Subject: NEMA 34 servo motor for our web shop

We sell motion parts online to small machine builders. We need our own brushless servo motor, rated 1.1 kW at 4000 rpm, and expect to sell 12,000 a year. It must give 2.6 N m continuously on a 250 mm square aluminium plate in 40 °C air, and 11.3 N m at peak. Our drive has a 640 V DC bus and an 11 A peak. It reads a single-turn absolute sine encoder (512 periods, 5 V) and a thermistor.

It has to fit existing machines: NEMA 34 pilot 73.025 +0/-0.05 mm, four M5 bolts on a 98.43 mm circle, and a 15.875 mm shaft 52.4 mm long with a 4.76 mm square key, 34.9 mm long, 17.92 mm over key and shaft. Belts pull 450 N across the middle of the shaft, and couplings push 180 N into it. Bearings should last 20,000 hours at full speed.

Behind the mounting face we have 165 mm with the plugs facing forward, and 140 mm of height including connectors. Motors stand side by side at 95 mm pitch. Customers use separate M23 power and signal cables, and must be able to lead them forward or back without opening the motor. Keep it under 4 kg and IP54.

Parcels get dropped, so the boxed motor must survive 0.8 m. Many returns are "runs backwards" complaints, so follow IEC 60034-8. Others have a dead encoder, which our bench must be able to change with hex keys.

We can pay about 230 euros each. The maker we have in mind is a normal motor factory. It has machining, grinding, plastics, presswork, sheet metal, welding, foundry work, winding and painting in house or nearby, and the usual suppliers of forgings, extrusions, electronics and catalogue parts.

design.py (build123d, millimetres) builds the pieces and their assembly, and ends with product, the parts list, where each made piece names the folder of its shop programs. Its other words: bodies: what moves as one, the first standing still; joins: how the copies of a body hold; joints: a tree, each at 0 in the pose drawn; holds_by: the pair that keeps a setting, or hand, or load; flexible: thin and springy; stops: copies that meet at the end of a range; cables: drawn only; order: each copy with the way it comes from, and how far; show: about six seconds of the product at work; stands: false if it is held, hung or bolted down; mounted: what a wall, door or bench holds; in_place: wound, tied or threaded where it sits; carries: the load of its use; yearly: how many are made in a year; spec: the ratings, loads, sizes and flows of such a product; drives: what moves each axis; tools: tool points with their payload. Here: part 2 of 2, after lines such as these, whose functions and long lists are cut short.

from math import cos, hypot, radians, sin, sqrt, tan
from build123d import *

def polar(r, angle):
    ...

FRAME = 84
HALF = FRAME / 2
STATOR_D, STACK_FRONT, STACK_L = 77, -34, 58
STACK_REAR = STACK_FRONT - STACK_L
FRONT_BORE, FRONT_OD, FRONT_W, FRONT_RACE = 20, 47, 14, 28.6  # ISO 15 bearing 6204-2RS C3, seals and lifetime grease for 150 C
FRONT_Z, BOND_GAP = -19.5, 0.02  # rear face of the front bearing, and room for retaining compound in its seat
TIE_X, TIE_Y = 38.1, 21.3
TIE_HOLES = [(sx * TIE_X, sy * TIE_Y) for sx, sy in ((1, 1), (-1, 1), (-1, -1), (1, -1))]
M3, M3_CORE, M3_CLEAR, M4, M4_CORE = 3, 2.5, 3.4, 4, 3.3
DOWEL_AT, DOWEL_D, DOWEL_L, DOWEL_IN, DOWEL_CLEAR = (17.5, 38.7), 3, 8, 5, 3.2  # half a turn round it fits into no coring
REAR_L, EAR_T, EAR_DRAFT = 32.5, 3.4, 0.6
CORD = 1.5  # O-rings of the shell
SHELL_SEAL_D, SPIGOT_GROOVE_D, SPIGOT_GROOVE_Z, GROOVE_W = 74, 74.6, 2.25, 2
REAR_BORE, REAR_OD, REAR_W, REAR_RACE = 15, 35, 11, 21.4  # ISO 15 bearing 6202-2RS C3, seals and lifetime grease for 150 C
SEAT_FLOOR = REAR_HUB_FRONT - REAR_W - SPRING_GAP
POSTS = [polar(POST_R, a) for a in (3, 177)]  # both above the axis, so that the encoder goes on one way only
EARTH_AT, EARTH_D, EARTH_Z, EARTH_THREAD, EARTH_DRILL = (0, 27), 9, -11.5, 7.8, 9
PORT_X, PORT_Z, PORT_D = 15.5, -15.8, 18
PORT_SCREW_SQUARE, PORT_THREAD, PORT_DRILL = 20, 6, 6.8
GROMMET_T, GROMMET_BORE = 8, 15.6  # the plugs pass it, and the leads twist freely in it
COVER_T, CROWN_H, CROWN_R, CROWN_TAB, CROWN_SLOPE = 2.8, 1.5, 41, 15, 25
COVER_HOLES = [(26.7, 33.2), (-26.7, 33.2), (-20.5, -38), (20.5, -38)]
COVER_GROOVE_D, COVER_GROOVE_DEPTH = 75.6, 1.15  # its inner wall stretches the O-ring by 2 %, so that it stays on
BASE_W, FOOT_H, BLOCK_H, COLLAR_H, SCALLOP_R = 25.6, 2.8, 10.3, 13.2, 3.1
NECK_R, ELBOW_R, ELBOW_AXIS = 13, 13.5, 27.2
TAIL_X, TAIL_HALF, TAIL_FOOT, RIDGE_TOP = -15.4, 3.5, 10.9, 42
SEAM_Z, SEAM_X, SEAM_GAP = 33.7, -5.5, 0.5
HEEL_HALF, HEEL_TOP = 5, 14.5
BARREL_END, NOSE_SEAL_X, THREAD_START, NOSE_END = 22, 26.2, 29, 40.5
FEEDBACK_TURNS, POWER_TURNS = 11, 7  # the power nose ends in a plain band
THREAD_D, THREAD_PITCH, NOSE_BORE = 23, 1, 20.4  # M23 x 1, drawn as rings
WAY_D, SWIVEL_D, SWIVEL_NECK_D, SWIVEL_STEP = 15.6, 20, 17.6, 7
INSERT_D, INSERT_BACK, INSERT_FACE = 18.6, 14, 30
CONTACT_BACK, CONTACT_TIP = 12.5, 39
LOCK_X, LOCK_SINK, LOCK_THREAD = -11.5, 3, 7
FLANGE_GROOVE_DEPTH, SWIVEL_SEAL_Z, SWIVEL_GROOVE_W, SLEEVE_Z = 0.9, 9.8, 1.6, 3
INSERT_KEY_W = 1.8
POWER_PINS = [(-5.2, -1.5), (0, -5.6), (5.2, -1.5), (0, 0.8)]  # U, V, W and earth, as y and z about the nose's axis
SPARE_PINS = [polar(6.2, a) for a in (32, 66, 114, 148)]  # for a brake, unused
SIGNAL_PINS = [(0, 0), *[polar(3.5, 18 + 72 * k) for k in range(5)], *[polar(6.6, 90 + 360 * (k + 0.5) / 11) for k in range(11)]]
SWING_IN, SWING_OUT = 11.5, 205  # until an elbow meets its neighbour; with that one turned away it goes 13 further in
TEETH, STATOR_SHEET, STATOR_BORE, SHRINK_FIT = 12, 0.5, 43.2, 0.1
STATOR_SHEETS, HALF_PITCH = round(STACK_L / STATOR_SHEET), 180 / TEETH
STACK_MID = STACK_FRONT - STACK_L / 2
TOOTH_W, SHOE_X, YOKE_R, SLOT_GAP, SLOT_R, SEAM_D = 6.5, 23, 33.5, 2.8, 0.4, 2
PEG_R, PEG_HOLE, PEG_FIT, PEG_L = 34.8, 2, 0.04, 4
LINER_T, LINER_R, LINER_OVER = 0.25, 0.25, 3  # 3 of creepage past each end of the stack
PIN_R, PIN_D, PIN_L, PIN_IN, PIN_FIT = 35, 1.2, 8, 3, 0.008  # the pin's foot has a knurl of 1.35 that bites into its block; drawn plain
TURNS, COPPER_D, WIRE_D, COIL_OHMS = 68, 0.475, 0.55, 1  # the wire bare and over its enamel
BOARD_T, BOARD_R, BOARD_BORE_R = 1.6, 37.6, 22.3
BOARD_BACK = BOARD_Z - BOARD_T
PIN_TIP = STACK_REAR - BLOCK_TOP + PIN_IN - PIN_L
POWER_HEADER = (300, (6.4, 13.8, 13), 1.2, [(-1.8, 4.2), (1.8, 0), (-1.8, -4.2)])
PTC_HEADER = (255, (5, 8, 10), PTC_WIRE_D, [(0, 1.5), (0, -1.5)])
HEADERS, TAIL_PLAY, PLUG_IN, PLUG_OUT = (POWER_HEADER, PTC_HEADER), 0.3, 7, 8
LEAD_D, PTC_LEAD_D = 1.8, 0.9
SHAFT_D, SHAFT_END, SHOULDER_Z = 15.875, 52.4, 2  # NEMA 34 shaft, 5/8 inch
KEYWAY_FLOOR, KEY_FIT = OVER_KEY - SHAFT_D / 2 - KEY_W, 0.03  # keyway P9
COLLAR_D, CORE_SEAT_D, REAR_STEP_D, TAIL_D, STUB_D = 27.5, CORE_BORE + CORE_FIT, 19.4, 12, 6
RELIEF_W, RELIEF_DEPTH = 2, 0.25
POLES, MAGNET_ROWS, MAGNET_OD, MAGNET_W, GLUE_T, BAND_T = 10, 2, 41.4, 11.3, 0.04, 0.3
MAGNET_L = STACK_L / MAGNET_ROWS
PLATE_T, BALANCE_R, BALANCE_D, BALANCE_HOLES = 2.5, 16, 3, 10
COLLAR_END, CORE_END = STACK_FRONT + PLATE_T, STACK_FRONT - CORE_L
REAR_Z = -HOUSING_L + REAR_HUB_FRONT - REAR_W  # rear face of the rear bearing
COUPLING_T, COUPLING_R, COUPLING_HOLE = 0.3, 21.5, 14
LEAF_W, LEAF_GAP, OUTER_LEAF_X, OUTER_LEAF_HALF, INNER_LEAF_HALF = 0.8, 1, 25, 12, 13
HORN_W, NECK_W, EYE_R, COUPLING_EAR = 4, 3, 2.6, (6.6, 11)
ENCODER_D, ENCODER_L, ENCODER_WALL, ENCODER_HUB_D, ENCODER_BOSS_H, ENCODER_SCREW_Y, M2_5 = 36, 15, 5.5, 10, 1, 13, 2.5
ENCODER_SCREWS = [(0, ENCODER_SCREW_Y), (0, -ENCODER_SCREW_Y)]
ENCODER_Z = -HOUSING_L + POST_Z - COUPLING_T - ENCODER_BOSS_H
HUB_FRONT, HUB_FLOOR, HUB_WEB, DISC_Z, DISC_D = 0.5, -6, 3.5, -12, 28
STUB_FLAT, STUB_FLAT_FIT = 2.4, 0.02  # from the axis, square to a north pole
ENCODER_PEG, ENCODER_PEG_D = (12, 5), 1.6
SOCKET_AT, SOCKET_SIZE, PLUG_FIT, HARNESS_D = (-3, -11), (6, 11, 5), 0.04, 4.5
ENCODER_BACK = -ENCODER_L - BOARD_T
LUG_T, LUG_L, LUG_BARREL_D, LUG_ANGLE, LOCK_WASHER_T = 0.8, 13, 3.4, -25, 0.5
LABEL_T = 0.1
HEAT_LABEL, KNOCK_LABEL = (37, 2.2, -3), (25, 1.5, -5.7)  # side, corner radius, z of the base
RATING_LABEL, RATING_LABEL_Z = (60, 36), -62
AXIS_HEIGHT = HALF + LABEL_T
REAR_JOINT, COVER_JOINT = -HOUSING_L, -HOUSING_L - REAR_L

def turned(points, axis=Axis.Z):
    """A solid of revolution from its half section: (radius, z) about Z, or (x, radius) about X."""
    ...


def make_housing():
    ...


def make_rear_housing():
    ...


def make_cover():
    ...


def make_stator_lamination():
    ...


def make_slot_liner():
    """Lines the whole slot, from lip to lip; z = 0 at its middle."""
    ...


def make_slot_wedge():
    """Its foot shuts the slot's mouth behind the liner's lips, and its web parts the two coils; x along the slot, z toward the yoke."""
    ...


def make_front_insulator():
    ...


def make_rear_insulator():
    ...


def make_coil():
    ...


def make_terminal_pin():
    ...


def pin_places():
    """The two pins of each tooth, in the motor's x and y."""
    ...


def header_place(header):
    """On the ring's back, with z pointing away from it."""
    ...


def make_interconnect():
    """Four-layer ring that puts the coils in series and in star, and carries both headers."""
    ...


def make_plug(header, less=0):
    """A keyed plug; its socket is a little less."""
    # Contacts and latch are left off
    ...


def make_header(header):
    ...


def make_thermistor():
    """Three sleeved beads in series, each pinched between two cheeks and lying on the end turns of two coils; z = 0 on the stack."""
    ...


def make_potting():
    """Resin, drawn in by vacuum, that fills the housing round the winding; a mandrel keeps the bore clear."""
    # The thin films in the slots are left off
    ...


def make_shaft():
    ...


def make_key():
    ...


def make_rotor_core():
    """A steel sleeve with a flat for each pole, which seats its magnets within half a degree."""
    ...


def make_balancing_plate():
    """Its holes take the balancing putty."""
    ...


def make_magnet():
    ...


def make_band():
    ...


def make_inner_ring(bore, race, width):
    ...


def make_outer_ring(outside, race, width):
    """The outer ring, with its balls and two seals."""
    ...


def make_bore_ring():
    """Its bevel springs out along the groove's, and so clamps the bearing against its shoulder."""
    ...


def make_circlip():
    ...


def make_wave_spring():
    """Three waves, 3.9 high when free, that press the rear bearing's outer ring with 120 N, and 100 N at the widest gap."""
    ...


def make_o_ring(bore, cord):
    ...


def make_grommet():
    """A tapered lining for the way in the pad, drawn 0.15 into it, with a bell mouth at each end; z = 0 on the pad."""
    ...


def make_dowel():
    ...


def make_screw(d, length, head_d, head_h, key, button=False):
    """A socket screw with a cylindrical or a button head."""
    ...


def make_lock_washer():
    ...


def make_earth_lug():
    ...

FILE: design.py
def make_coupling():
    """Two crossed pairs of leaves on a stiff frame: 90 N/mm across the shaft, 2 N/mm along it, and 1400 N m/rad against turning."""
    leaf_in, leaf_out = OUTER_LEAF_X - LEAF_W / 2, OUTER_LEAF_X + LEAF_W / 2
    with BuildPart() as coupling:
        with BuildSketch() as plate:
            Circle(COUPLING_R)
            RectangleRounded(2 * leaf_out, 2 * (OUTER_LEAF_HALF + HORN_W), 2)
            # The outer leaves give along x, and carry the ears, which fit the posts one way only
            with PolarLocations(leaf_in - LEAF_GAP / 2, 2):
                SlotOverall(2 * OUTER_LEAF_HALF + LEAF_GAP, LEAF_GAP, rotation=90, mode=Mode.SUBTRACT)
            with PolarLocations(leaf_out, 2):
                Rectangle(2 * LEAF_GAP, NECK_W, align=(Align.MIN, Align.CENTER))
            with PolarLocations(leaf_out + LEAF_GAP, 2):
                RectangleRounded(*COUPLING_EAR, 2, align=(Align.MIN, Align.CENTER))
            with Locations(*POSTS):
                Circle(M3_CLEAR / 2 - 0.1, mode=Mode.SUBTRACT)
            with Locations(ENCODER_PEG):
                Circle(ENCODER_PEG_D / 2 + 0.6, mode=Mode.SUBTRACT)
            # The inner leaves give along y, and carry the encoder's eyes
            with Locations(*ENCODER_SCREWS):
                with GridLocations(0, LEAF_W + LEAF_GAP, 1, 2):
                    SlotOverall(2 * INNER_LEAF_HALF + LEAF_GAP, LEAF_GAP, mode=Mode.SUBTRACT)
                Circle(EYE_R + LEAF_GAP, mode=Mode.SUBTRACT)
                Rectangle(2 * INNER_LEAF_HALF, LEAF_W)
                Circle(EYE_R)
                Circle(M2_5 / 2 + 0.1, mode=Mode.SUBTRACT)
            Circle(COUPLING_HOLE / 2, mode=Mode.SUBTRACT)
            at_eye = lambda v: EYE_R - 0.01 < hypot(v.X, abs(v.Y) - ENCODER_SCREW_Y) < EYE_R + LEAF_GAP + 0.01 and LEAF_W / 2 - 0.01 < abs(abs(v.Y) - ENCODER_SCREW_Y) < 2 * LEAF_GAP
            at_neck = lambda v: leaf_in < abs(v.X) < leaf_out + 1.01 * LEAF_GAP and abs(v.Y) < NECK_W
            fillet(plate.vertices().filter_by(lambda v: at_eye(v) or at_neck(v)), 0.4)
        extrude(amount=COUPLING_T)
    return coupling.part


def make_encoder_body():
    """Frame with the encoder's own bearings, and the lamp that shines through the disc."""
    r, bore = ENCODER_D / 2, ENCODER_HUB_D / 2 + 0.03
    with BuildPart() as body:
        add(turned([(bore, 0), (r - 1, 0), (r, -1), (r, -ENCODER_L), (r - 2.5, -ENCODER_L), (r - 2.5, -ENCODER_WALL), (bore + 3, -ENCODER_WALL), (bore + 3, DISC_Z + 2), (bore, DISC_Z + 2)]))
        with Locations((0, DISC_D / 2 - 2.5, -ENCODER_WALL)):
            Cylinder(2.4, -DISC_Z - ENCODER_WALL - 1.5, align=(Align.CENTER, Align.CENTER, Align.MAX))
        # Two bosses hold the coupling clear of the face
        with Locations(*[(x, y, ENCODER_BOSS_H) for x, y in ENCODER_SCREWS]):
            Cylinder(EYE_R, ENCODER_BOSS_H, align=(Align.CENTER, Align.CENTER, Align.MAX))
            Hole(M2_5 / 2, ENCODER_WALL)
        # A peg lets the coupling go on one way only
        with Locations(ENCODER_PEG):
            Cylinder(ENCODER_PEG_D / 2, ENCODER_BOSS_H + COUPLING_T + 0.5, align=(Align.CENTER, Align.CENTER, Align.MIN))
    return body.part


def make_encoder_hub():
    """Blind hollow shaft for a 6 mm stub with a flat."""
    r, head = ENCODER_HUB_D / 2, HUB_FLOOR - HUB_WEB
    with BuildPart() as hub:
        add(turned([(STUB_D / 2 + 0.3, HUB_FRONT), (r + 1, HUB_FRONT), (r + 1, 0.05), (r, 0.05), (r, DISC_Z + 1.95), (r + 2, DISC_Z + 1.95), (r + 2, DISC_Z + 1), (r, DISC_Z + 1),
                    (r, 1 - ENCODER_L), (3.1, 1 - ENCODER_L), (3.1, head), (1.6, head), (1.6, HUB_FLOOR), (STUB_D / 2, HUB_FLOOR), (STUB_D / 2, HUB_FRONT - 0.3)]))
        with BuildSketch(Plane.XY.offset(HUB_FLOOR)):
            Circle(STUB_D / 2 + 0.2)
            with Locations((STUB_FLAT + STUB_FLAT_FIT, 0)):
                Rectangle(2 * STUB_D, 2 * STUB_D, align=(Align.MIN, Align.CENTER), mode=Mode.INTERSECT)
        extrude(amount=HUB_FRONT - 0.3 - HUB_FLOOR)
    return hub.part


def make_code_disc():
    with BuildPart() as disc:
        with BuildSketch(Plane.XY.offset(DISC_Z)):
            Circle(DISC_D / 2)
            Circle(ENCODER_HUB_D / 2, mode=Mode.SUBTRACT)
        extrude(amount=1)
    return disc.part


def make_encoder_board():
    """The encoder's round board, with its scanning chip in front, and its line drivers and socket behind."""
    with BuildPart() as board:
        with BuildSketch(Plane.XY.offset(ENCODER_BACK)):
            Circle(ENCODER_D / 2)
            Circle(4, mode=Mode.SUBTRACT)
        extrude(amount=BOARD_T)
        with Locations((0, DISC_D / 2 - 2.5, -ENCODER_L)):
            Box(6, 5, 1.8, align=(Align.CENTER, Align.CENTER, Align.MIN))
        for x, y, length, width in ((0, 10.5, 8, 8), (10.5, 2, 4, 9), (-10.5, 4, 4, 5), (9, -8, 4, 5)):
            with Locations((x, y, ENCODER_BACK)):
                Box(length, width, 1.4, align=(Align.CENTER, Align.CENTER, Align.MAX))
        with Locations((*SOCKET_AT, ENCODER_BACK)):
            Box(*SOCKET_SIZE, align=(Align.CENTER, Align.CENTER, Align.MAX))
        add(plug_body(PLUG_FIT), mode=Mode.SUBTRACT)
    return board.part


def plug_body(less=0):
    """Keyed 15-way plug of the harness; its socket is a little less."""
    length, width, height = SOCKET_SIZE
    with BuildPart() as plug:
        with Locations((SOCKET_AT[0] - length / 2, SOCKET_AT[1], ENCODER_BACK - height / 2)):
            Box(length - 2, width - 2 - less, height - 2 - less, align=(Align.MIN, Align.CENTER, Align.CENTER))
            Box(3, width, height - 0.2, align=(Align.MAX, Align.CENTER, Align.CENTER))
            with Locations((0, 2, 1 - height / 2)):
                Box(length - 2, 1.5, 1, align=(Align.MIN, Align.CENTER, Align.CENTER))
    return plug.part


def make_encoder_plug():
    return plug_body()


def make_connector_flange():
    """Square flange with a scallop for each screw, a stop lug, and an O-ring groove underneath."""
    with BuildPart() as flange:
        with BuildSketch():
            RectangleRounded(BASE_W, BASE_W, 2)
        extrude(amount=BLOCK_H)
        add(turned([(14.2, BLOCK_H), (19, BLOCK_H - 4), (19, BLOCK_H)]), mode=Mode.SUBTRACT)
        Cylinder(BASE_W / 2 - 0.1, COLLAR_H - 0.05, align=(Align.CENTER, Align.CENTER, Align.MIN))
        with Locations((-5.9, -BASE_W / 2, BLOCK_H - 1)):
            Box(2.8, 3, COLLAR_H - BLOCK_H + 0.95, align=(Align.CENTER, Align.MIN, Align.MIN))
        with BuildSketch(Plane.XY.offset(FOOT_H)):
            with PolarLocations(PORT_SCREW_SQUARE / sqrt(2), 4, 45):
                Circle(SCALLOP_R)
                Rectangle(2 * SCALLOP_R, 2 * SCALLOP_R, align=(Align.MIN, Align.CENTER))
        extrude(amount=COLLAR_H, mode=Mode.SUBTRACT)
        with GridLocations(PORT_SCREW_SQUARE, PORT_SCREW_SQUARE, 2, 2):
            Hole(1.6)
        bore, lip = SWIVEL_D / 2 + 0.03, SWIVEL_NECK_D / 2 + 0.05
        add(turned([(0, 0), (lip + 0.8, 0), (lip + 0.8, 1.5), (lip, 1.5), (lip, SLEEVE_Z), (bore, SLEEVE_Z), (bore, COLLAR_H), (0, COLLAR_H)]), mode=Mode.SUBTRACT)
        add(turned([(10.3, 0), (11.9, 0), (11.9, FLANGE_GROOVE_DEPTH), (10.3, FLANGE_GROOVE_DEPTH)]), mode=Mode.SUBTRACT)
    return flange.part


def make_friction_sleeve():
    """Drawn 0.1 into the neck that it grips."""
    # Its teeth in the flange are left off
    r, rim, foot = SWIVEL_NECK_D / 2 - 0.1, SWIVEL_D / 2 + 0.03, SLEEVE_Z + 0.4
    return turned([(r + 0.2, SLEEVE_Z), (rim, SLEEVE_Z), (rim, foot), (r + 0.6, foot), (r + 0.4, SWIVEL_STEP - 0.3), (r, SWIVEL_STEP - 0.3)])


def elbow_whole():
    """Both halves of the elbow as one hollow solid."""
    nose = Pos(0, 0, ELBOW_AXIS)
    half = PORT_SCREW_SQUARE / 2
    with BuildPart() as elbow:
        add(nose * turned([(TAIL_X, 0), (TAIL_X, ELBOW_R + 0.2), (BARREL_END - 0.4, ELBOW_R), (BARREL_END, ELBOW_R - 0.4), (BARREL_END, 0)], Axis.X))
        # The ridge on top falls toward the nose
        with BuildPart():
            for x, top in ((TAIL_X, RIDGE_TOP), (BARREL_END - 0.4, ELBOW_AXIS + ELBOW_R + 0.1)):
                with BuildSketch(Plane.YZ.offset(x)):
                    Polygon((-7, top - 4), (7, top - 4), (TAIL_HALF, top), (-TAIL_HALF, top), align=None)
            loft(ruled=True)
        # An arrow is sunk into the ridge
        with BuildSketch(Plane.XY.offset(RIDGE_TOP - 0.9)):
            Polygon((-6.5, -TAIL_HALF - 1), (-2.5, -TAIL_HALF - 1), (2, 0), (-2.5, TAIL_HALF + 1), (-6.5, TAIL_HALF + 1), (-2, 0), align=None)
        extrude(amount=1, mode=Mode.SUBTRACT)
        # Grip grooves, the die's parting line, and a pad on each side
        for angle, start, r in ((25, -2.5, 0.45), (-33, 10.5, 0.45), (58, -2.5, 0.45), (0, 3, 0.25)):
            y, z = polar(ELBOW_R + 0.05, angle)
            with Locations((start, y, ELBOW_AXIS + z), (start, -y, ELBOW_AXIS + z)):
                Cylinder(r, BARREL_END - 1.5 - start, rotation=(0, 90, 0), align=(Align.CENTER, Align.CENTER, Align.MIN), mode=Mode.SUBTRACT)
        with BuildSketch(Plane.XZ):
            with Locations((11.2, ELBOW_AXIS - 0.6)):
                RectangleRounded(6.8, 9, 1.5)
        extrude(amount=ELBOW_R + 0.3, both=True)
        # Below the joint the tail narrows to a spine, between the flutes for the screwdriver
        with BuildSketch():
            with BuildLine():
                Polyline((-8.3, 9.9), (-4.6, ELBOW_R + 0.3), (TAIL_X - 1, ELBOW_R + 1), (TAIL_X - 1, TAIL_HALF), (TAIL_X, TAIL_HALF), (-13.6, 5.6))
                RadiusArc((-13.6, 5.6), (-8.3, 9.9), -7)
            make_face()
            mirror(about=Plane.XZ)
        extrude(amount=SEAM_Z, mode=Mode.SUBTRACT)
        with Locations((0, 0, COLLAR_H)):
            Cylinder(NECK_R, ELBOW_AXIS - COLLAR_H, rotation=(0, 0, 180), align=(Align.CENTER, Align.CENTER, Align.MIN))
        with Locations((TAIL_X, 0, TAIL_FOOT)):
            Box(-TAIL_X - NECK_R - 0.1, 2 * TAIL_HALF, ELBOW_AXIS - TAIL_FOOT, align=(Align.MIN, Align.CENTER, Align.MIN))
        with Locations((TAIL_X, 0, COLLAR_H)):
            Box(5, 2 * TAIL_HALF, ELBOW_AXIS - COLLAR_H, align=(Align.MIN, Align.CENTER, Align.MIN))
        # The heel at the spine's foot
        with BuildSketch(Plane.YZ.offset(TAIL_X)):
            Polygon((-HEEL_HALF, TAIL_FOOT), (HEEL_HALF, TAIL_FOOT), (HEEL_HALF, HEEL_TOP), (0, HEEL_TOP + 4), (-HEEL_HALF, HEEL_TOP), align=None)
        extrude(amount=-TAIL_X - NECK_R - 0.1)
        with Locations((-half, half, SEAM_Z), (-half, -half, SEAM_Z)):
            Cylinder(1.7, SEAM_Z, align=(Align.CENTER, Align.CENTER, Align.MAX), mode=Mode.SUBTRACT)
        # The tail is round, so that it passes its neighbour's
        with BuildSketch():
            Rectangle(BASE_W, 2 * BASE_W, align=(Align.MAX, Align.CENTER))
            Circle(-TAIL_X - 0.02, mode=Mode.SUBTRACT)
        extrude(amount=RIDGE_TOP, mode=Mode.SUBTRACT)
        add(turned([(0, 0), (WAY_D / 2, 0), (WAY_D / 2, SEAM_Z - 1), (0, SEAM_Z - 1)]), mode=Mode.SUBTRACT)
        add(nose * turned([(-5, 0), (-5, 6), (0, INSERT_D / 2), (BARREL_END, INSERT_D / 2), (BARREL_END, 0)], Axis.X), mode=Mode.SUBTRACT)
    return elbow.part


def under_seam():
    """All that lies below the elbow's stepped and slanted joint."""
    with BuildPart() as lower:
        with BuildSketch(Plane.XZ):
            Polygon((TAIL_X - 1, 0), (NECK_R + 0.5, 0), (NECK_R + 0.5, COLLAR_H), (SEAM_X, SEAM_Z), (TAIL_X - 1, SEAM_Z), align=None)
        extrude(amount=BASE_W, both=True)
    return lower.part


def make_connector_elbow():
    """The lower half, whose spigot turns in the flange and is beaded over under its lip."""
    way, neck, spigot = WAY_D / 2, SWIVEL_NECK_D / 2, SWIVEL_D / 2
    low, high, root = SWIVEL_SEAL_Z - SWIVEL_GROOVE_W / 2, SWIVEL_SEAL_Z + SWIVEL_GROOVE_W / 2, spigot - 0.95
    with BuildPart() as elbow:
        add(elbow_whole())
        add(under_seam(), mode=Mode.INTERSECT)
        add(turned([(way + 0.6, 0.3), (neck + 0.6, 0.3), (neck + 0.6, 1.45), (neck, 1.45), (neck, SWIVEL_STEP), (spigot, SWIVEL_STEP), (spigot, low), (root, low),
                    (root, high), (spigot, high), (spigot, COLLAR_H), (way, COLLAR_H), (way, 1.2)]))
        with Locations((LOCK_X, 0, SEAM_Z)):
            Hole(M2_5 / 2, LOCK_THREAD)
    return elbow.part


def make_connector_shell(turns):
    """The upper half, with the M23 x 1 thread and its four flats for a quick-lock plug."""
    r = THREAD_D / 2
    thread = [(THREAD_START + THREAD_PITCH * (k + part), r - depth) for k in range(turns) for part, depth in ((0.1, 0), (0.5, 0.55), (0.9, 0))]
    band = (THREAD_START + THREAD_PITCH * (turns + 0.1), r - 0.55)
    with BuildPart() as nose:
        add(turned([(BARREL_END, INSERT_D / 2), (BARREL_END, r - 0.5), (NOSE_SEAL_X - 2, r - 0.5), (NOSE_SEAL_X - 1.9, r - 0.3), (NOSE_SEAL_X - 1.1, r - 0.3), (NOSE_SEAL_X - 1.1, 10),
                    (NOSE_SEAL_X + 1.1, 10), (NOSE_SEAL_X + 1.1, r), *thread, band, (NOSE_END - 0.3, r - 0.55), (NOSE_END, r - 0.8), (NOSE_END, NOSE_BORE / 2),
                    (INSERT_FACE, NOSE_BORE / 2), (INSERT_FACE, INSERT_D / 2)], Axis.X))
        with BuildSketch(Plane.YZ.offset(NOSE_SEAL_X + 1.1)):
            for angle, width in ((0, 6), (180, 6), (47, 4.4), (133, 4.4)):
                with PolarLocations(r - 0.6, 1, angle):
                    Rectangle(2, width, align=(Align.MIN, Align.CENTER))
        extrude(amount=NOSE_END - NOSE_SEAL_X, mode=Mode.SUBTRACT)
        # A lug on top behind the O-ring, and a detent at the end of each upper flat
        with BuildSketch(Plane.YZ.offset(NOSE_SEAL_X - 1.1)):
            Circle(r + 0.2)
            Circle(r - 1, mode=Mode.SUBTRACT)
            Polygon((0, 0), polar(2 * r, 56), polar(2 * r, 124), align=None, mode=Mode.INTERSECT)
        extrude(amount=-1.3)
        with Locations(*[(THREAD_START + 1, *polar(r - 0.3, angle)) for angle in (39, 141)]):
            Sphere(0.7, mode=Mode.SUBTRACT)
    # The joint shows as a groove round the barrel
    with BuildPart() as groove:
        add(Pos(0, 0, SEAM_GAP) * under_seam())
        add(Pos(0, 0, ELBOW_AXIS) * turned([(TAIL_X - 2, 0), (TAIL_X - 2, ELBOW_R - 0.4), (BARREL_END, ELBOW_R - 0.4), (BARREL_END, 0)], Axis.X), mode=Mode.SUBTRACT)
    with BuildPart() as shell:
        add(elbow_whole())
        add(groove.part, mode=Mode.SUBTRACT)
        add(under_seam(), mode=Mode.SUBTRACT)
        add(Pos(0, 0, ELBOW_AXIS) * nose.part)
        with Locations((LOCK_X, 0, RIDGE_TOP)):
            CounterBoreHole(M2_5 / 2 + 0.1, 2.4, LOCK_SINK, RIDGE_TOP - SEAM_Z)
    return shell.part


def make_contact(d):
    """A crimp pin along x."""
    r, barrel = d / 2, d / 2 + 0.4
    return turned([(CONTACT_BACK, 0), (CONTACT_BACK, barrel), (INSERT_FACE - 8, barrel), (INSERT_FACE - 8, r), (CONTACT_TIP - r, r), (CONTACT_TIP, 0.4 * r), (CONTACT_TIP, 0)], Axis.X)


def make_insert(thick, thin, sleeve):
    """Carries the contacts; the power insert also lines the mouth."""
    with BuildPart() as insert:
        add(turned([(INSERT_BACK, 0), (INSERT_BACK, INSERT_D / 2), (INSERT_FACE, INSERT_D / 2), (INSERT_FACE, 0)], Axis.X))
        if sleeve:
            add(turned([(INSERT_FACE, INSERT_D / 2 - 0.4), (INSERT_FACE, NOSE_BORE / 2), (NOSE_END - 0.2, NOSE_BORE / 2), (NOSE_END - 0.2, INSERT_D / 2)], Axis.X))
        with Locations((INSERT_FACE, 0, INSERT_D / 2 + 0.6)):
            Box(NOSE_END - INSERT_FACE - 1.5, INSERT_KEY_W, 1.8, align=(Align.MIN, Align.CENTER, Align.MAX))
        for d, places in ((2, thick), (1, thin)):
            with Locations(*[(0, y, z) for y, z in places] or [(0, FRAME, 0)]):
                add(make_contact(d), mode=Mode.SUBTRACT)
    return insert.part


def triangle(side):
    """Corners of a warning label, its base on the x axis."""
    return [(-side / 2, 0), (0, -side * sqrt(3) / 2), (side / 2, 0)]


def make_warning_label(side, corner):
    with BuildPart() as label:
        with BuildSketch() as outline:
            Polygon(*triangle(side), align=None)
            fillet(outline.vertices(), corner)
        extrude(amount=LABEL_T)
    return label.part


def make_rating_label():
    with BuildPart() as label:
        with BuildSketch():
            RectangleRounded(*RATING_LABEL, 2)
        extrude(amount=LABEL_T)
    return label.part


# Places
FLIP = Rot(180, 0, 0)
FRONT_FACE, REAR_FACE = Pos(0, 0, STACK_FRONT), Pos(0, 0, STACK_REAR) * FLIP
MOTOR = Location(Plane((0, 0, AXIS_HEIGHT), x_dir=(0, 1, 0), z_dir=(1, 0, 0)))
FEEDBACK, POWER = (Pos(REAR_JOINT + PORT_Z, y, AXIS_HEIGHT + HALF) for y in (-PORT_X, PORT_X))
PORTS = (FEEDBACK, POWER)
NOSE = Pos(0, 0, ELBOW_AXIS)
ENCODER = MOTOR * Pos(0, 0, ENCODER_Z)
EARTH = MOTOR * Pos(*EARTH_AT, REAR_JOINT + EARTH_Z)
LUG = EARTH * Pos(0, 0, -LOCK_WASHER_T) * Rot(0, 0, LUG_ANGLE - 90) * Rot(0, 180, 0)
PAD_SCREWS = [(x, y) for x in (-PORT_SCREW_SQUARE / 2, PORT_SCREW_SQUARE / 2) for y in (-PORT_SCREW_SQUARE / 2, PORT_SCREW_SQUARE / 2)]


def tooth(k):
    return MOTOR * Rot(0, 0, 360 * k / TEETH)


def slot(k):
    return tooth(k + 0.5) * Pos(0, 0, STACK_MID)


if __name__ == "__main__":
    stator_lamination, slot_liner, slot_wedge = make_stator_lamination(), make_slot_liner(), make_slot_wedge()
    coil, terminal_pin = make_coil(), make_terminal_pin()
    magnet, balancing_plate = make_magnet(), make_balancing_plate()
    flange, sleeve, elbow = make_connector_flange(), make_friction_sleeve(), make_connector_elbow()
    thick_contact, thin_contact = make_contact(2), make_contact(1)
    flange_seal, swivel_seal, nose_seal, grommet = make_o_ring(21, 1.2), make_o_ring(18, 1.2), make_o_ring(20, 2), make_grommet()
    tie_screw, cover_screw, coupling_screw = (make_screw(M3, length, 5.7, 1.65, 2, button=True) for length in (10, 8, 5))
    encoder_screw, lock_screw, pad_screw = make_screw(M2_5, 4, 4.7, 1.4, 1.5, button=True), make_screw(M2_5, 10, 4.5, 2.5, 2), make_screw(M3, 8, 5.5, 2, 2)
    assembly = Compound(children=[
        MOTOR * make_housing(),  # Housing-1
        MOTOR * Pos(0, 0, REAR_JOINT) * make_rear_housing(),  # Rear housing-1
        MOTOR * Pos(0, 0, COVER_JOINT) * make_cover(),  # Cover-1
        MOTOR * Pos(*DOWEL_AT, REAR_JOINT + DOWEL_IN - DOWEL_L) * make_dowel(),  # Dowel-1
        MOTOR * Pos(0, 0, REAR_JOINT + SPIGOT_GROOVE_Z) * make_o_ring(SHELL_SEAL_D, CORD),  # Spigot seal-1
        MOTOR * Pos(0, 0, COVER_JOINT - COVER_GROOVE_DEPTH / 2) * make_o_ring(COVER_GROOVE_D, CORD),  # Cover seal-1
        *[MOTOR * Pos(*at, REAR_JOINT - EAR_T) * FLIP * tie_screw for at in TIE_HOLES],  # Tie screw
        *[MOTOR * Pos(*at, COVER_JOINT - COVER_T) * FLIP * cover_screw for at in COVER_HOLES],  # Cover screw
        *[MOTOR * Pos(0, 0, STACK_FRONT - (k + 1) * STATOR_SHEET) * stator_lamination for k in range(STATOR_SHEETS)],  # Stator lamination
        MOTOR * FRONT_FACE * make_front_insulator(),  # Front insulator-1
        MOTOR * REAR_FACE * make_rear_insulator(),  # Rear insulator-1
        *[slot(k) * slot_liner for k in range(TEETH)],  # Slot liner
        *[slot(k) * Pos(SHOE_X + LINER_T, 0) * Rot(0, 90, 0) * slot_wedge for k in range(TEETH)],  # Slot wedge
        *[tooth(k) * Pos(0, 0, STACK_MID) * coil for k in range(TEETH)],  # Coil
        *[MOTOR * Pos(*at, PIN_TIP) * terminal_pin for at in pin_places()],  # Terminal pin
        MOTOR * Pos(0, 0, BOARD_BACK) * make_interconnect(),  # Interconnect ring-1
        MOTOR * Pos(0, 0, STACK_REAR) * make_thermistor(),  # Thermistor-1
        MOTOR * header_place(POWER_HEADER) * make_header(POWER_HEADER),  # Phase header-1

        MOTOR * header_place(POWER_HEADER) * make_plug(POWER_HEADER),  # Phase plug-1
        MOTOR * header_place(PTC_HEADER) * make_header(PTC_HEADER),  # Thermistor header-1
        MOTOR * header_place(PTC_HEADER) * make_plug(PTC_HEADER),  # Thermistor plug-1
        MOTOR * make_potting(),  # Potting-1
        MOTOR * make_shaft(),  # Shaft-1
        MOTOR * Pos(0, KEYWAY_FLOOR, SHAFT_END) * make_key(),  # Key-1
        MOTOR * Pos(0, 0, CORE_END) * make_rotor_core(),  # Rotor core-1
        *[MOTOR * Pos(0, 0, z) * balancing_plate for z in (STACK_FRONT, CORE_END - PLATE_T)],  # Balancing plate
        *[MOTOR * Rot(0, 0, 360 * k / POLES) * Pos(0, 0, STACK_FRONT - (row + 1) * MAGNET_L) * magnet for row in range(MAGNET_ROWS) for k in range(POLES)],  # Magnet
        MOTOR * Pos(0, 0, STACK_REAR) * make_band(),  # Magnet band-1
        MOTOR * Pos(0, 0, FRONT_Z) * make_inner_ring(FRONT_BORE, FRONT_RACE, FRONT_W),  # Front bearing inner-1
        MOTOR * Pos(0, 0, FRONT_Z) * make_outer_ring(FRONT_OD, FRONT_RACE, FRONT_W),  # Front bearing outer-1
        MOTOR * Pos(0, 0, REAR_Z) * make_inner_ring(REAR_BORE, REAR_RACE, REAR_W),  # Rear bearing inner-1
        MOTOR * Pos(0, 0, REAR_Z) * make_outer_ring(REAR_OD, REAR_RACE, REAR_W),  # Rear bearing outer-1
        MOTOR * Pos(0, 0, FRONT_Z + FRONT_W) * make_bore_ring(),  # Bore ring-1
        MOTOR * Pos(0, 0, FRONT_Z + FRONT_W) * make_circlip(),  # Circlip-1
        MOTOR * Pos(0, 0, REAR_JOINT + SEAT_FLOOR) * make_wave_spring(),  # Wave spring-1
        ENCODER * Pos(0, 0, ENCODER_BOSS_H) * make_coupling(),  # Encoder coupling-1
        ENCODER * make_encoder_body(),  # Encoder body-1
        ENCODER * make_encoder_hub(),  # Encoder hub-1
        ENCODER * make_code_disc(),  # Code disc-1
        ENCODER * make_encoder_board(),  # Encoder board-1
        ENCODER * make_encoder_plug(),  # Encoder plug-1
        *[ENCODER * Pos(*at, ENCODER_BOSS_H + COUPLING_T) * encoder_screw for at in ENCODER_SCREWS],  # Encoder screw
        *[ENCODER * Pos(*at, ENCODER_BOSS_H) * FLIP * coupling_screw for at in POSTS],  # Coupling screw
        ENCODER * Pos(0, 0, HUB_FLOOR - HUB_WEB) * FLIP * make_screw(M3, 10, 5.5, 3, 2.5),  # Hub screw-1
        EARTH * Pos(0, 0, -LOCK_WASHER_T) * make_lock_washer(),  # Earth washer-1
        LUG * make_earth_lug(),  # Earth lug-1
        EARTH * Pos(0, 0, -LOCK_WASHER_T - LUG_T) * FLIP * make_screw(M4, 8, 7.6, 2.2, 2.5, button=True),  # Earth screw-1
        *[place * flange for place in (FEEDBACK, POWER * Rot(0, 0, 180))],  # Connector flange
        *[port * sleeve for port in PORTS],  # Friction sleeve
        *[port * elbow for port in PORTS],  # Connector elbow
        FEEDBACK * make_connector_shell(FEEDBACK_TURNS),  # Connector shell-1
        POWER * make_connector_shell(POWER_TURNS),  # Power connector shell-1
        *[port * grommet for port in PORTS],  # Lead grommet
        *[port * Pos(0, 0, FLANGE_GROOVE_DEPTH / 2) * flange_seal for port in PORTS],  # Flange seal
        *[port * Pos(0, 0, SWIVEL_SEAL_Z) * swivel_seal for port in PORTS],  # Swivel seal
        *[port * NOSE * Pos(NOSE_SEAL_X, 0) * Rot(0, 90, 0) * nose_seal for port in PORTS],  # Nose seal
        *[port * Pos(*at, FOOT_H) * pad_screw for port in PORTS for at in PAD_SCREWS],  # Connector screw
        *[port * Pos(LOCK_X, 0, RIDGE_TOP - LOCK_SINK) * lock_screw for port in PORTS],  # Shell screw
        FEEDBACK * NOSE * make_insert([], SIGNAL_PINS, sleeve=False),  # Feedback insert-1
        POWER * NOSE * make_insert(POWER_PINS, SPARE_PINS, sleeve=True),  # Power insert-1
        *[POWER * NOSE * Pos(0, *at) * thick_contact for at in POWER_PINS],  # Power contact
        *[port * NOSE * Pos(0, *at) * thin_contact for port, pins in ((FEEDBACK, SIGNAL_PINS), (POWER, SPARE_PINS)) for at in pins],  # Signal contact
        MOTOR * Pos(0, HALF, HEAT_LABEL[2]) * Rot(90, 0, 0) * Pos(0, 0, -LABEL_T) * make_warning_label(*HEAT_LABEL[:2]),  # Heat label-1
        MOTOR * Pos(0, -HALF, KNOCK_LABEL[2]) * Rot(90, 0, 0) * make_warning_label(*KNOCK_LABEL[:2]),  # Knock label-1
        MOTOR * Pos(HALF, 0, RATING_LABEL_Z) * Rot(0, 90, 0) * make_rating_label(),  # Rating label-1
    ])


def copies(name, last, first=1):
    return [f"{name}-{k}" for k in range(first, last + 1)]


def at(x, y, z):
    """A point of the motor in the product's frame."""
    return [z, x, y + AXIS_HEIGHT]


def in_port(port, x, y, z):
    return list((port * Pos(x, y, z)).position)


def stacked(names, way, travel):
    return [{"put": [name], "from": way, "travel": travel} for name in names]


def female(d, pitch, start, end):
    return {"male": False, "d": d, "pitch": pitch, "from": start, "to": end}


FORE, AFT, UP, DOWN = [1, 0, 0], [-1, 0, 0], [0, 0, 1], [0, 0, -1]
STATOR_STACK, MAGNETS = copies("Stator lamination", STATOR_SHEETS), copies("Magnet", POLES * MAGNET_ROWS)
COILS, PINS = copies("Coil", TEETH), copies("Terminal pin", 2 * TEETH)
PEGGED = round((PEG_L - 1) / STATOR_SHEET)
ENCODER_PARTS = ["Encoder body-1", "Encoder hub-1", "Code disc-1", "Encoder board-1"]
HEADS = [["Connector shell-1", "Feedback insert-1", *copies("Signal contact", len(SIGNAL_PINS))],
         ["Power connector shell-1", "Power insert-1", *copies("Power contact", len(POWER_PINS)), *copies("Signal contact", len(SIGNAL_PINS) + len(SPARE_PINS), len(SIGNAL_PINS) + 1)]]
SWIVEL_UNIT = "M23 swivel flange with lower elbow, plated zinc, IP67"
HEAD_UNIT = "M23 angled receptacle head with keyed insert and crimp contacts, 630 V 30 A power or 160 V 9 A signal"
ENCODER_UNIT = "optical sine encoder, single-turn absolute, 512 periods, 6 mm blind hollow shaft with flat, keying peg, zero preset to order, 5 V 0.12 A"
INSULATOR = "#b99a6b plastic"
PAINT = "#1d1b1f paint"  # powder coat; the mounting face, pilot, joint faces and bores are masked and bare, but drawn black


def up_the_elbow(body, port, pin, lane):
    """Through the grommet at lane, up the swivel's bore, and round the elbow to its contact."""
    x, y = lane
    return [["stator", in_port(port, x, y, -GROMMET_T), UP], [body, in_port(port, x, y, COLLAR_H), UP], [body, in_port(port, CONTACT_BACK, pin[0], ELBOW_AXIS + pin[1]), FORE]]


def stator_lead(header, way, bend, side):
    """From one way of a header's plug, in a loop round the encoder: through bend (x, y, z and its direction), and side (x, z), level with the shaft."""
    start = MOTOR * header_place(header) * Pos(0, header[3][way][1], header[1][2] + PLUG_OUT)
    x, y, z, angle = bend
    return [["stator", list(start.position), AFT], ["stator", at(x, y, z), [0, *polar(1, angle)]], ["stator", at(side[0], 0, side[1]), UP]]


product = {
    "name": "Brushless servo motor, NEMA 34, 1.1 kW, 4000 rpm",
    "yearly": 12000,
    "pieces": {
        "Housing": {"folder": "housing", "material": "aluminium A356", "finish": PAINT},  # gravity die cast, for the thick corners of its flats
        "Rear housing": {"folder": "rear_housing", "material": "aluminium A380", "finish": PAINT},
        "Cover": {"folder": "cover", "material": "aluminium A380", "finish": PAINT},
        "Stator lamination": {"folder": "stator_lamination", "material": "electrical steel M400-50A", "finish": "grey steel"},
        "Front insulator": {"folder": "front_insulator", "material": "PPS-GF40", "finish": INSULATOR},
        "Rear insulator": {"folder": "rear_insulator", "material": "PPS-GF40", "finish": INSULATOR},
        "Slot wedge": {"folder": "slot_wedge", "material": "PPS-GF40", "finish": INSULATOR},
        "Slot liner": {"folder": "slot_liner", "material": "card", "finish": "#e8dfb8 plastic"},
        "Interconnect ring": {"folder": "interconnect_ring", "material": "FR4", "finish": "green plastic"},
        "Shaft": {"folder": "shaft", "material": "steel C45", "finish": "steel"},
        "Rotor core": {"folder": "rotor_core", "material": "structural steel S355", "finish": "steel"},
        "Balancing plate": {"folder": "balancing_plate", "material": "brass C260", "finish": "brass"},
        "Encoder coupling": {"folder": "encoder_coupling", "material": "stainless spring steel 301", "finish": "stainless steel"},
        "Heat label": {"folder": "heat_label", "material": "PET", "finish": "#eadf4a plastic"},
        "Knock label": {"folder": "knock_label", "material": "PET", "finish": "#c8161d plastic"},
        "Rating label": {"folder": "rating_label", "material": "PET", "finish": "#c9cbcd plastic"},
        "Coil": {"bought": f"enamelled copper winding wire {COPPER_D} mm, class H, {TURNS} turns, {COIL_OHMS} ohm", "material": "copper", "finish": "copper", "grams": 16},
        "Terminal pin": {"bought": f"tinned brass terminal pin {PIN_D} x {PIN_L}, knurled foot", "material": "brass", "finish": "tin"},
        "Thermistor": {"bought": "triple PTC thermistor 155 C, DIN 44082, sleeved for 2.5 kV, with leads", "material": "ceramic", "finish": "blue plastic", "grams": 2},
        "Phase header": {"bought": "keyed 3-way board header, 4.2 pitch, staggered tails, sealed base, 630 V 16 A, 150 C", "material": "PPS", "finish": "white plastic", "grams": 2},
        "Phase plug": {"bought": "keyed 3-way crimp plug, 4.2 pitch, 630 V 16 A, 150 C", "material": "PPS", "finish": "white plastic", "grams": 2},
        "Thermistor header": {"bought": "keyed 2-way board header, 3 pitch, sealed base, 150 C", "material": "PPS", "finish": "black plastic", "grams": 0.5},
        "Thermistor plug": {"bought": "keyed 2-way crimp plug, 3 pitch, 150 C", "material": "PPS", "finish": "black plastic", "grams": 0.5},
        "Potting": {"bought": "heat-conducting epoxy potting resin, class H", "material": "epoxy resin", "finish": "#d9d6cb plastic", "grams": 120},
        "Magnet": {"bought": "NdFeB bread-loaf magnet N38UH, 180 C, nickel plated, 11.3 x 3 x 29", "material": "NdFeB", "finish": "nickel", "grams": 6.7},
        "Magnet band": {"bought": "resin-impregnated glass banding tape 0.3 mm", "material": "glass fibre", "finish": "#c79a4b plastic", "grams": 4},
        "Key": {"bought": "square key 3/16 x 1 3/8 inch, ASME B17.1", "material": "steel", "finish": "steel"},
        "Front bearing inner": {"bought": "BEARING 6204"},
        "Front bearing outer": {"bought": "BEARING 6204"},
        "Rear bearing inner": {"bought": "BEARING 6202"},
        "Rear bearing outer": {"bought": "BEARING 6202"},
        "Bore ring": {"bought": "bevelled internal circlip 47 x 1.75, 15 degrees", "material": "spring steel", "finish": "blackened steel", "flexible": True},
        "Circlip": {"bought": "external circlip DIN 471 20 x 1.2", "material": "spring steel", "finish": "blackened steel", "flexible": True},
        "Wave spring": {"bought": "wave spring washer 34.4 x 28.4 x 0.5 for a 35 mm bearing, free height 3.9, 120 N at 2", "material": "spring steel", "finish": "blackened steel", "flexible": True},
        "Dowel": {"bought": "ISO2338 3x8"},
        "Spigot seal": {"bought": "ORING 74x1.5", "material": "rubber FKM"},
        "Cover seal": {"bought": "ORING 74x1.5", "material": "rubber FKM"},  # drawn as stretched
        "Flange seal": {"bought": "ORING 21x1.2", "material": "rubber FKM"},
        "Lead grommet": {"bought": "tapered rubber cable grommet, 18 x 8, bore 15.6", "material": "rubber EPDM", "finish": "black rubber"},
        "Nose seal": {"bought": "ORING 20x2", "material": "rubber FKM"},
        "Tie screw": {"bought": "ISO7380 M3x10", "finish": "blackened steel"},
        "Cover screw": {"bought": "ISO7380 M3x8", "finish": "blackened steel"},
        "Coupling screw": {"bought": "ISO7380 M3x5"},
        "Encoder screw": {"bought": "ISO7380 M2.5x4"},
        "Hub screw": {"bought": "ISO4762 M3x10"},
        "Earth screw": {"bought": "ISO7380 M4x8"},
        "Shell screw": {"bought": "ISO4762 M2.5x10"},
        "Connector screw": {"bought": "low head socket screw DIN 7984 M3x8", "material": "steel", "finish": "blackened steel",
                            "threads": [{"male": True, "d": M3, "pitch": 0.5, "from": [0, 0, 0], "to": [0, 0, -8]}]},
        "Earth washer": {"bought": "toothed lock washer DIN 6797 A4.3", "material": "spring steel", "finish": "zinc steel"},
        "Earth lug": {"bought": "crimp ring terminal M4, 0.75 mm2", "material": "copper", "finish": "tin"},
        "Encoder body": {"bought": ENCODER_UNIT, "material": "aluminium", "finish": "aluminium", "grams": 35,
                         "threads": [female(M2_5, 0.45, [*xy, ENCODER_BOSS_H], [*xy, ENCODER_BOSS_H - ENCODER_WALL]) for xy in ENCODER_SCREWS]},
        "Encoder hub": {"bought": ENCODER_UNIT, "material": "stainless steel", "finish": "stainless steel", "grams": 7},
        "Code disc": {"bought": ENCODER_UNIT, "material": "glass", "finish": "clear", "grams": 1.5},
        "Encoder board": {"bought": ENCODER_UNIT, "material": "FR4", "finish": "green plastic", "grams": 6},
        "Encoder plug": {"bought": "keyed 15-way board plug on the encoder harness", "material": "PBT", "finish": "white plastic", "grams": 1},
        "Connector flange": {"bought": SWIVEL_UNIT, "material": "zinc", "finish": "nickel"},
        "Friction sleeve": {"bought": SWIVEL_UNIT, "material": "spring steel", "finish": "steel", "flexible": True},
        "Swivel seal": {"bought": SWIVEL_UNIT, "material": "rubber FKM", "finish": "black rubber"},
        "Connector elbow": {"bought": SWIVEL_UNIT, "material": "zinc", "finish": "nickel", "threads": [female(M2_5, 0.45, [LOCK_X, 0, SEAM_Z], [LOCK_X, 0, SEAM_Z - LOCK_THREAD])]},
        "Connector shell": {"bought": HEAD_UNIT, "material": "zinc", "finish": "nickel"},
        "Power connector shell": {"bought": HEAD_UNIT, "material": "zinc", "finish": "nickel"},
        "Feedback insert": {"bought": HEAD_UNIT, "material": "PBT", "finish": "dark grey plastic"},
        "Power insert": {"bought": HEAD_UNIT, "material": "PBT", "finish": "#b5341c plastic"},
        "Power contact": {"bought": HEAD_UNIT, "material": "brass", "finish": "gold"},
        "Signal contact": {"bought": HEAD_UNIT, "material": "brass", "finish": "gold"},
    },
    "bodies": {
        "stator": ["Housing-1"],
        "rotor": ["Shaft-1", "Key-1", "Rotor core-1", *copies("Balancing plate", 2), *MAGNETS, "Magnet band-1", "Front bearing inner-1", "Rear bearing inner-1",
                  "Circlip-1", "Encoder hub-1", "Code disc-1", "Hub screw-1"],
        **{body: [f"Connector elbow-{k}", f"Swivel seal-{k}", f"Nose seal-{k}", f"Shell screw-{k}", *HEADS[k - 1]] for k, body in ((1, "feedback elbow"), (2, "power elbow"))},
    },
    "joins": [
        *[[a, b, "weld"] for a, b in zip(STATOR_STACK, STATOR_STACK[1:])],  # laser seams along the twelve grooves
        *[[sheet, "Housing-1", "press"] for sheet in STATOR_STACK[round(RELIEF_W / STATOR_SHEET):]],  # shrunk in
        *[[name, sheet, "press"] for name, sheets in (("Front insulator-1", STATOR_STACK[:PEGGED]), ("Rear insulator-1", STATOR_STACK[-PEGGED:])) for sheet in sheets],
        *[[pin, "Rear insulator-1", "press"] for pin in PINS],
        *[[pin, other, "solder"] for k, pin in enumerate(PINS) for other in (COILS[k // 2], "Interconnect ring-1")],
        *[[name, "Interconnect ring-1", "solder"] for name in ("Phase header-1", "Thermistor header-1", "Thermistor-1")],
        *[[name, end, "tie"] for name in COILS for end in ("Front insulator-1", "Rear insulator-1")],
        *[["Potting-1", other, "glue"] for other in ("Housing-1", "Thermistor-1")],  # it bonds all of the wound stator, and keys it to the ribs
        ["Key-1", "Shaft-1", "press"],  # between the keyway's flanks; in use the driven hub covers it
        *[[part, "Shaft-1", "press"] for part in ("Rotor core-1", *copies("Balancing plate", 2), "Front bearing inner-1", "Rear bearing inner-1")],
        ["Front bearing outer-1", "Housing-1", "glue"],  # retaining compound for 180 C, so that the ring can't creep in the warm seat
        *[[name, "Rotor core-1", "glue"] for name in MAGNETS],
        *[["Magnet band-1", name, "glue"] for name in MAGNETS],
        ["Circlip-1", "Shaft-1", "snap"],
        ["Bore ring-1", "Housing-1", "snap"],
        ["Dowel-1", "Housing-1", "press"],
        # Thread locker, since the shaft turns both ways and the motor shakes; the earth screw has its toothed washer
        *[[screw, into, "glue"] for name, count, into in (("Hub screw", 1, "Shaft-1"), ("Tie screw", 4, "Housing-1"), ("Cover screw", 4, "Rear housing-1"),
          ("Connector screw", 8, "Rear housing-1"), ("Coupling screw", 2, "Rear housing-1"), ("Encoder screw", 2, "Encoder body-1")) for screw in copies(name, count)],
        *[[name, "Rear housing-1", "press"] for name in copies("Lead grommet", 2)],
        ["Encoder plug-1", "Encoder board-1", "press"],
        *[[f"{name} plug-1", f"{name} header-1", "press"] for name in ("Phase", "Thermistor")],
        *[[label, "Housing-1", "glue"] for label in ("Heat label-1", "Knock label-1", "Rating label-1")],
    ],
    "joints": [
        {"name": "shaft", "type": "hinge", "on": "stator", "moves": "rotor", "at": at(0, 0, 0), "axis": FORE},
        {"name": "feedback swivel", "type": "hinge", "on": "stator", "moves": "feedback elbow", "at": in_port(FEEDBACK, 0, 0, 0), "axis": UP,
         "range": [-SWING_OUT, SWING_IN], "holds_by": ["Friction sleeve-1", "Connector elbow-1"]},
        {"name": "power swivel", "type": "hinge", "on": "stator", "moves": "power elbow", "at": in_port(POWER, 0, 0, 0), "axis": UP,
         "range": [-SWING_IN, SWING_OUT], "holds_by": ["Friction sleeve-2", "Connector elbow-2"]},
    ],
    "stops": [{"joint": joint, "at": angle, "between": [HEADS[k][0], other]} for joint, k, way in (("feedback swivel", 0, 1), ("power swivel", 1, -1))
              for angle, other in ((way * SWING_IN, HEADS[1 - k][0]), (-way * SWING_OUT, f"Connector elbow-{2 - k}"))],
    # Four coils in each phase: 8 ohms and 80 V for 1000 rpm between lines, 3.4 N m at 2.74 A, over 11.3 N m at 11 A
    "drives": [{"joint": "shaft", "by": ["Coil-1", "Magnet-1"], "rated": 2.6, "peak": 11.3, "speed": 24000, "brake": False}],
    "tools": [{"on": "Shaft-1", "at": at(0, 0, SHAFT_END / 2), "payload_kg": 45}],
    # Power: three phases from the drive's 640 V DC bus, 2.66 A rated and 11 A peak, by the power connector's thick contacts and three
    #   0.75 mm2 leads to the phase plug, its header and the interconnect ring; the fourth contact earths the shell. There is no brake, so its thin contacts are unused.
    # Encoder: 5 V, 0.12 A from the drive, by the feedback connector and the 15-core harness, which brings back sine, cosine and data.
    # Thermistor: one bead on each phase, in series to the drive's trip input, by its header, its plug and two contacts of the feedback connector.
    #   Fuses, current limit and safe torque off are in the drive.
    # Each head comes with its leads, plugs and lug, which pass the elbow and the grommet. Nothing grips them between contact and plug, so that
    #   the swivel's twist spreads over 90 and more. The harness fans out to the feedback contacts; drawn to one
    "cables": [
        *[{"d": LEAD_D, "finish": finish, "through": [*stator_lead(POWER_HEADER, way, bend, side), *up_the_elbow("power elbow", POWER, POWER_PINS[2 - way], lane)]}
          for way, (finish, bend, side, lane) in enumerate((("violet plastic", (19.5, -21.5, -136.5, 35), (29, -135), (-4, 2.5)),
                                                           ("brown plastic", (21, -18.5, -134, 45), (27.5, -132.5), (-0.5, 0)),
                                                           ("blue plastic", (22.5, -15.5, -131.5, 55), (26, -130), (0, -2.5))))],
        {"d": LEAD_D, "finish": "#9ac21c plastic", "through": [
            ["stator", list((LUG * Pos(0, LUG_L, LUG_BARREL_D / 2)).position), [0, *polar(1, LUG_ANGLE)]], ["stator", at(20.5, 27.5, -124), UP],
            *up_the_elbow("power elbow", POWER, POWER_PINS[3], (2, 4))]},
        {"d": HARNESS_D, "finish": "black rubber", "through": [
            ["stator", at(SOCKET_AT[0] - SOCKET_SIZE[0] / 2 - 3, SOCKET_AT[1], ENCODER_Z + ENCODER_BACK - SOCKET_SIZE[2] / 2), [0, -1, 0]],
            ["stator", at(-24, 4, ENCODER_Z + ENCODER_BACK - 1), [0.2, 0, 1]], *up_the_elbow("feedback elbow", FEEDBACK, SIGNAL_PINS[0], (-2, 0))]},
        *[{"d": PTC_LEAD_D, "finish": "yellow plastic", "through": [*stator_lead(PTC_HEADER, way, bend, side), *up_the_elbow("feedback elbow", FEEDBACK, SIGNAL_PINS[pin], lane)]}
          for way, (pin, bend, side, lane) in enumerate(((10, (-16, -21, -127, 145), (-26, -127), (2.5, -1)), (12, (-14, -22, -129, 145), (-26, -129), (2.5, 1))))],
    ],
    "order": [
        {"group": "ring", "steps": [{"put": ["Interconnect ring-1"]}, {"put": ["Phase header-1", "Thermistor header-1"], "from": AFT, "travel": 5}]},
        {"group": "wound stator", "steps": [
            {"put": STATOR_STACK[:1]}, *stacked(STATOR_STACK[1:], AFT, 5),
            {"put": ["Front insulator-1"], "from": FORE, "travel": 10},
            {"put": copies("Slot liner", TEETH), "from": AFT, "travel": 75},
            {"put": ["Rear insulator-1"], "from": AFT, "travel": 10},
            {"put": PINS, "from": AFT, "travel": 10},
            {"put": COILS, "in_place": "wound"},
            {"put": copies("Slot wedge", TEETH), "from": AFT, "travel": 80},
            {"put": ["Thermistor-1"], "from": AFT, "travel": 15},
            {"put": ["@ring"], "from": AFT, "travel": 10}]},
        {"group": "rotor", "steps": [
            {"put": ["Shaft-1"]}, *stacked(["Balancing plate-1", "Rotor core-1"], AFT, 100),
            *[{"put": [name], "from": [0, *polar(1, 360 * k / POLES)], "travel": 10} for k, name in enumerate(MAGNETS)],
            {"put": ["Balancing plate-2"], "from": AFT, "travel": 40},
            {"put": ["Magnet band-1"], "in_place": "wound"},
            {"put": ["Front bearing inner-1", "Front bearing outer-1"], "from": FORE, "travel": 80},
            {"put": ["Circlip-1"], "from": FORE, "travel": 65},
            {"put": ["Rear bearing inner-1", "Rear bearing outer-1"], "from": AFT, "travel": 30}]},
        {"group": "rear end", "steps": [
            {"put": ["Rear housing-1"]},
            {"put": ["Spigot seal-1", "Wave spring-1"], "from": FORE, "travel": 20}]},
        {"group": "encoder", "steps": [
            {"put": ENCODER_PARTS},
            {"put": ["Encoder coupling-1"], "from": FORE, "travel": 10},
            {"put": copies("Encoder screw", 2), "from": FORE, "travel": 10}]},
        {"group": "lid", "steps": [{"put": ["Cover-1"]}, {"put": ["Cover seal-1"], "from": FORE, "travel": 10}]},
        {"put": ["Housing-1"]},
        {"put": ["@wound stator"], "from": AFT, "travel": 100},
        {"put": ["Potting-1"], "in_place": "poured"},
        {"put": ["@rotor"], "from": FORE, "travel": 135},
        {"put": ["Bore ring-1"], "from": FORE, "travel": 65},
        {"put": ["Dowel-1"], "from": AFT, "travel": 10},
        {"put": ["@rear end"], "from": AFT, "travel": 30},
        *[{"put": [f"Tie screw-{k + 1}"], "path": [[-10.5, 0, 0], [0, 12 * x / TIE_X, 0]]} for k, (x, y) in enumerate(TIE_HOLES)],
        {"put": copies("Lead grommet", 2), "from": UP, "travel": 10},
        {"put": copies("Flange seal", 2), "from": UP, "travel": 10},
        *[step for k in (1, 2) for step in (
            {"put": [f"Connector flange-{k}", f"Friction sleeve-{k}", f"Swivel seal-{k}", f"Connector elbow-{k}"], "from": UP, "travel": 45},
            *[{"put": [f"Connector screw-{4 * k - 3 + n}"], "path": [[0, 0, 8.2], [1.2 * x, 0, 0]]} for n, (x, y) in enumerate(PAD_SCREWS)])],
        *[{"put": head, "from": UP, "travel": 40} for head in HEADS],
        {"put": copies("Shell screw", 2), "from": UP, "travel": 15},
        {"put": copies("Nose seal", 2), "from": FORE, "travel": 20},
        *stacked(["Earth washer-1", "Earth lug-1", "Earth screw-1"], AFT, 35),
        {"put": ["Phase plug-1", "Thermistor plug-1"], "from": AFT, "travel": 40},
        {"put": ["@encoder"], "from": AFT, "travel": 35},
        {"put": [*copies("Coupling screw", 2), "Hub screw-1"], "from": AFT, "travel": 35},
        {"put": ["Encoder plug-1"], "path": [[0, -5, 0], [-15, 0, 0]]},
        {"put": ["@lid"], "from": AFT, "travel": 15},
        {"put": copies("Cover screw", 4), "from": AFT, "travel": 15},
        {"put": ["Key-1"], "from": UP, "travel": 10},
        {"put": ["Heat label-1"], "from": UP, "travel": 5},
        {"put": ["Knock label-1"], "from": DOWN, "travel": 5},
        {"put": ["Rating label-1"], "from": [0, 1, 0], "travel": 5},
    ],
    "show": [
        {"move": {"feedback swivel": -180, "power swivel": 180}, "seconds": 1.2},
        {"move": {"shaft": 90}, "seconds": 0.5},
        {"move": {"shaft": -90}, "seconds": 0.7},
        {"move": {"shaft": 1440}, "seconds": 2.6, "steady": True},
        {"move": {"feedback swivel": 0, "power swivel": 0}, "seconds": 1.2},
    ],
    "stands": False,
    "mounted": ["Housing-1"],
    "carries": [{"on": ["Shaft-1"], "newtons": 450}],
    "spec": {
        "size": [200.2, FRAME, 126], "grams": 3400, "volts": 640, "watts": 1100, "ip": 54,
        "mates": [["Housing-1", "PCD 98.43"]],
        "loads": [{"joint": "shaft", "newton_metres": 11.3}, {"on": "Shaft-1", "newtons": 180, "way": AFT, "at": at(0, 0, SHAFT_END)}],
    },
}
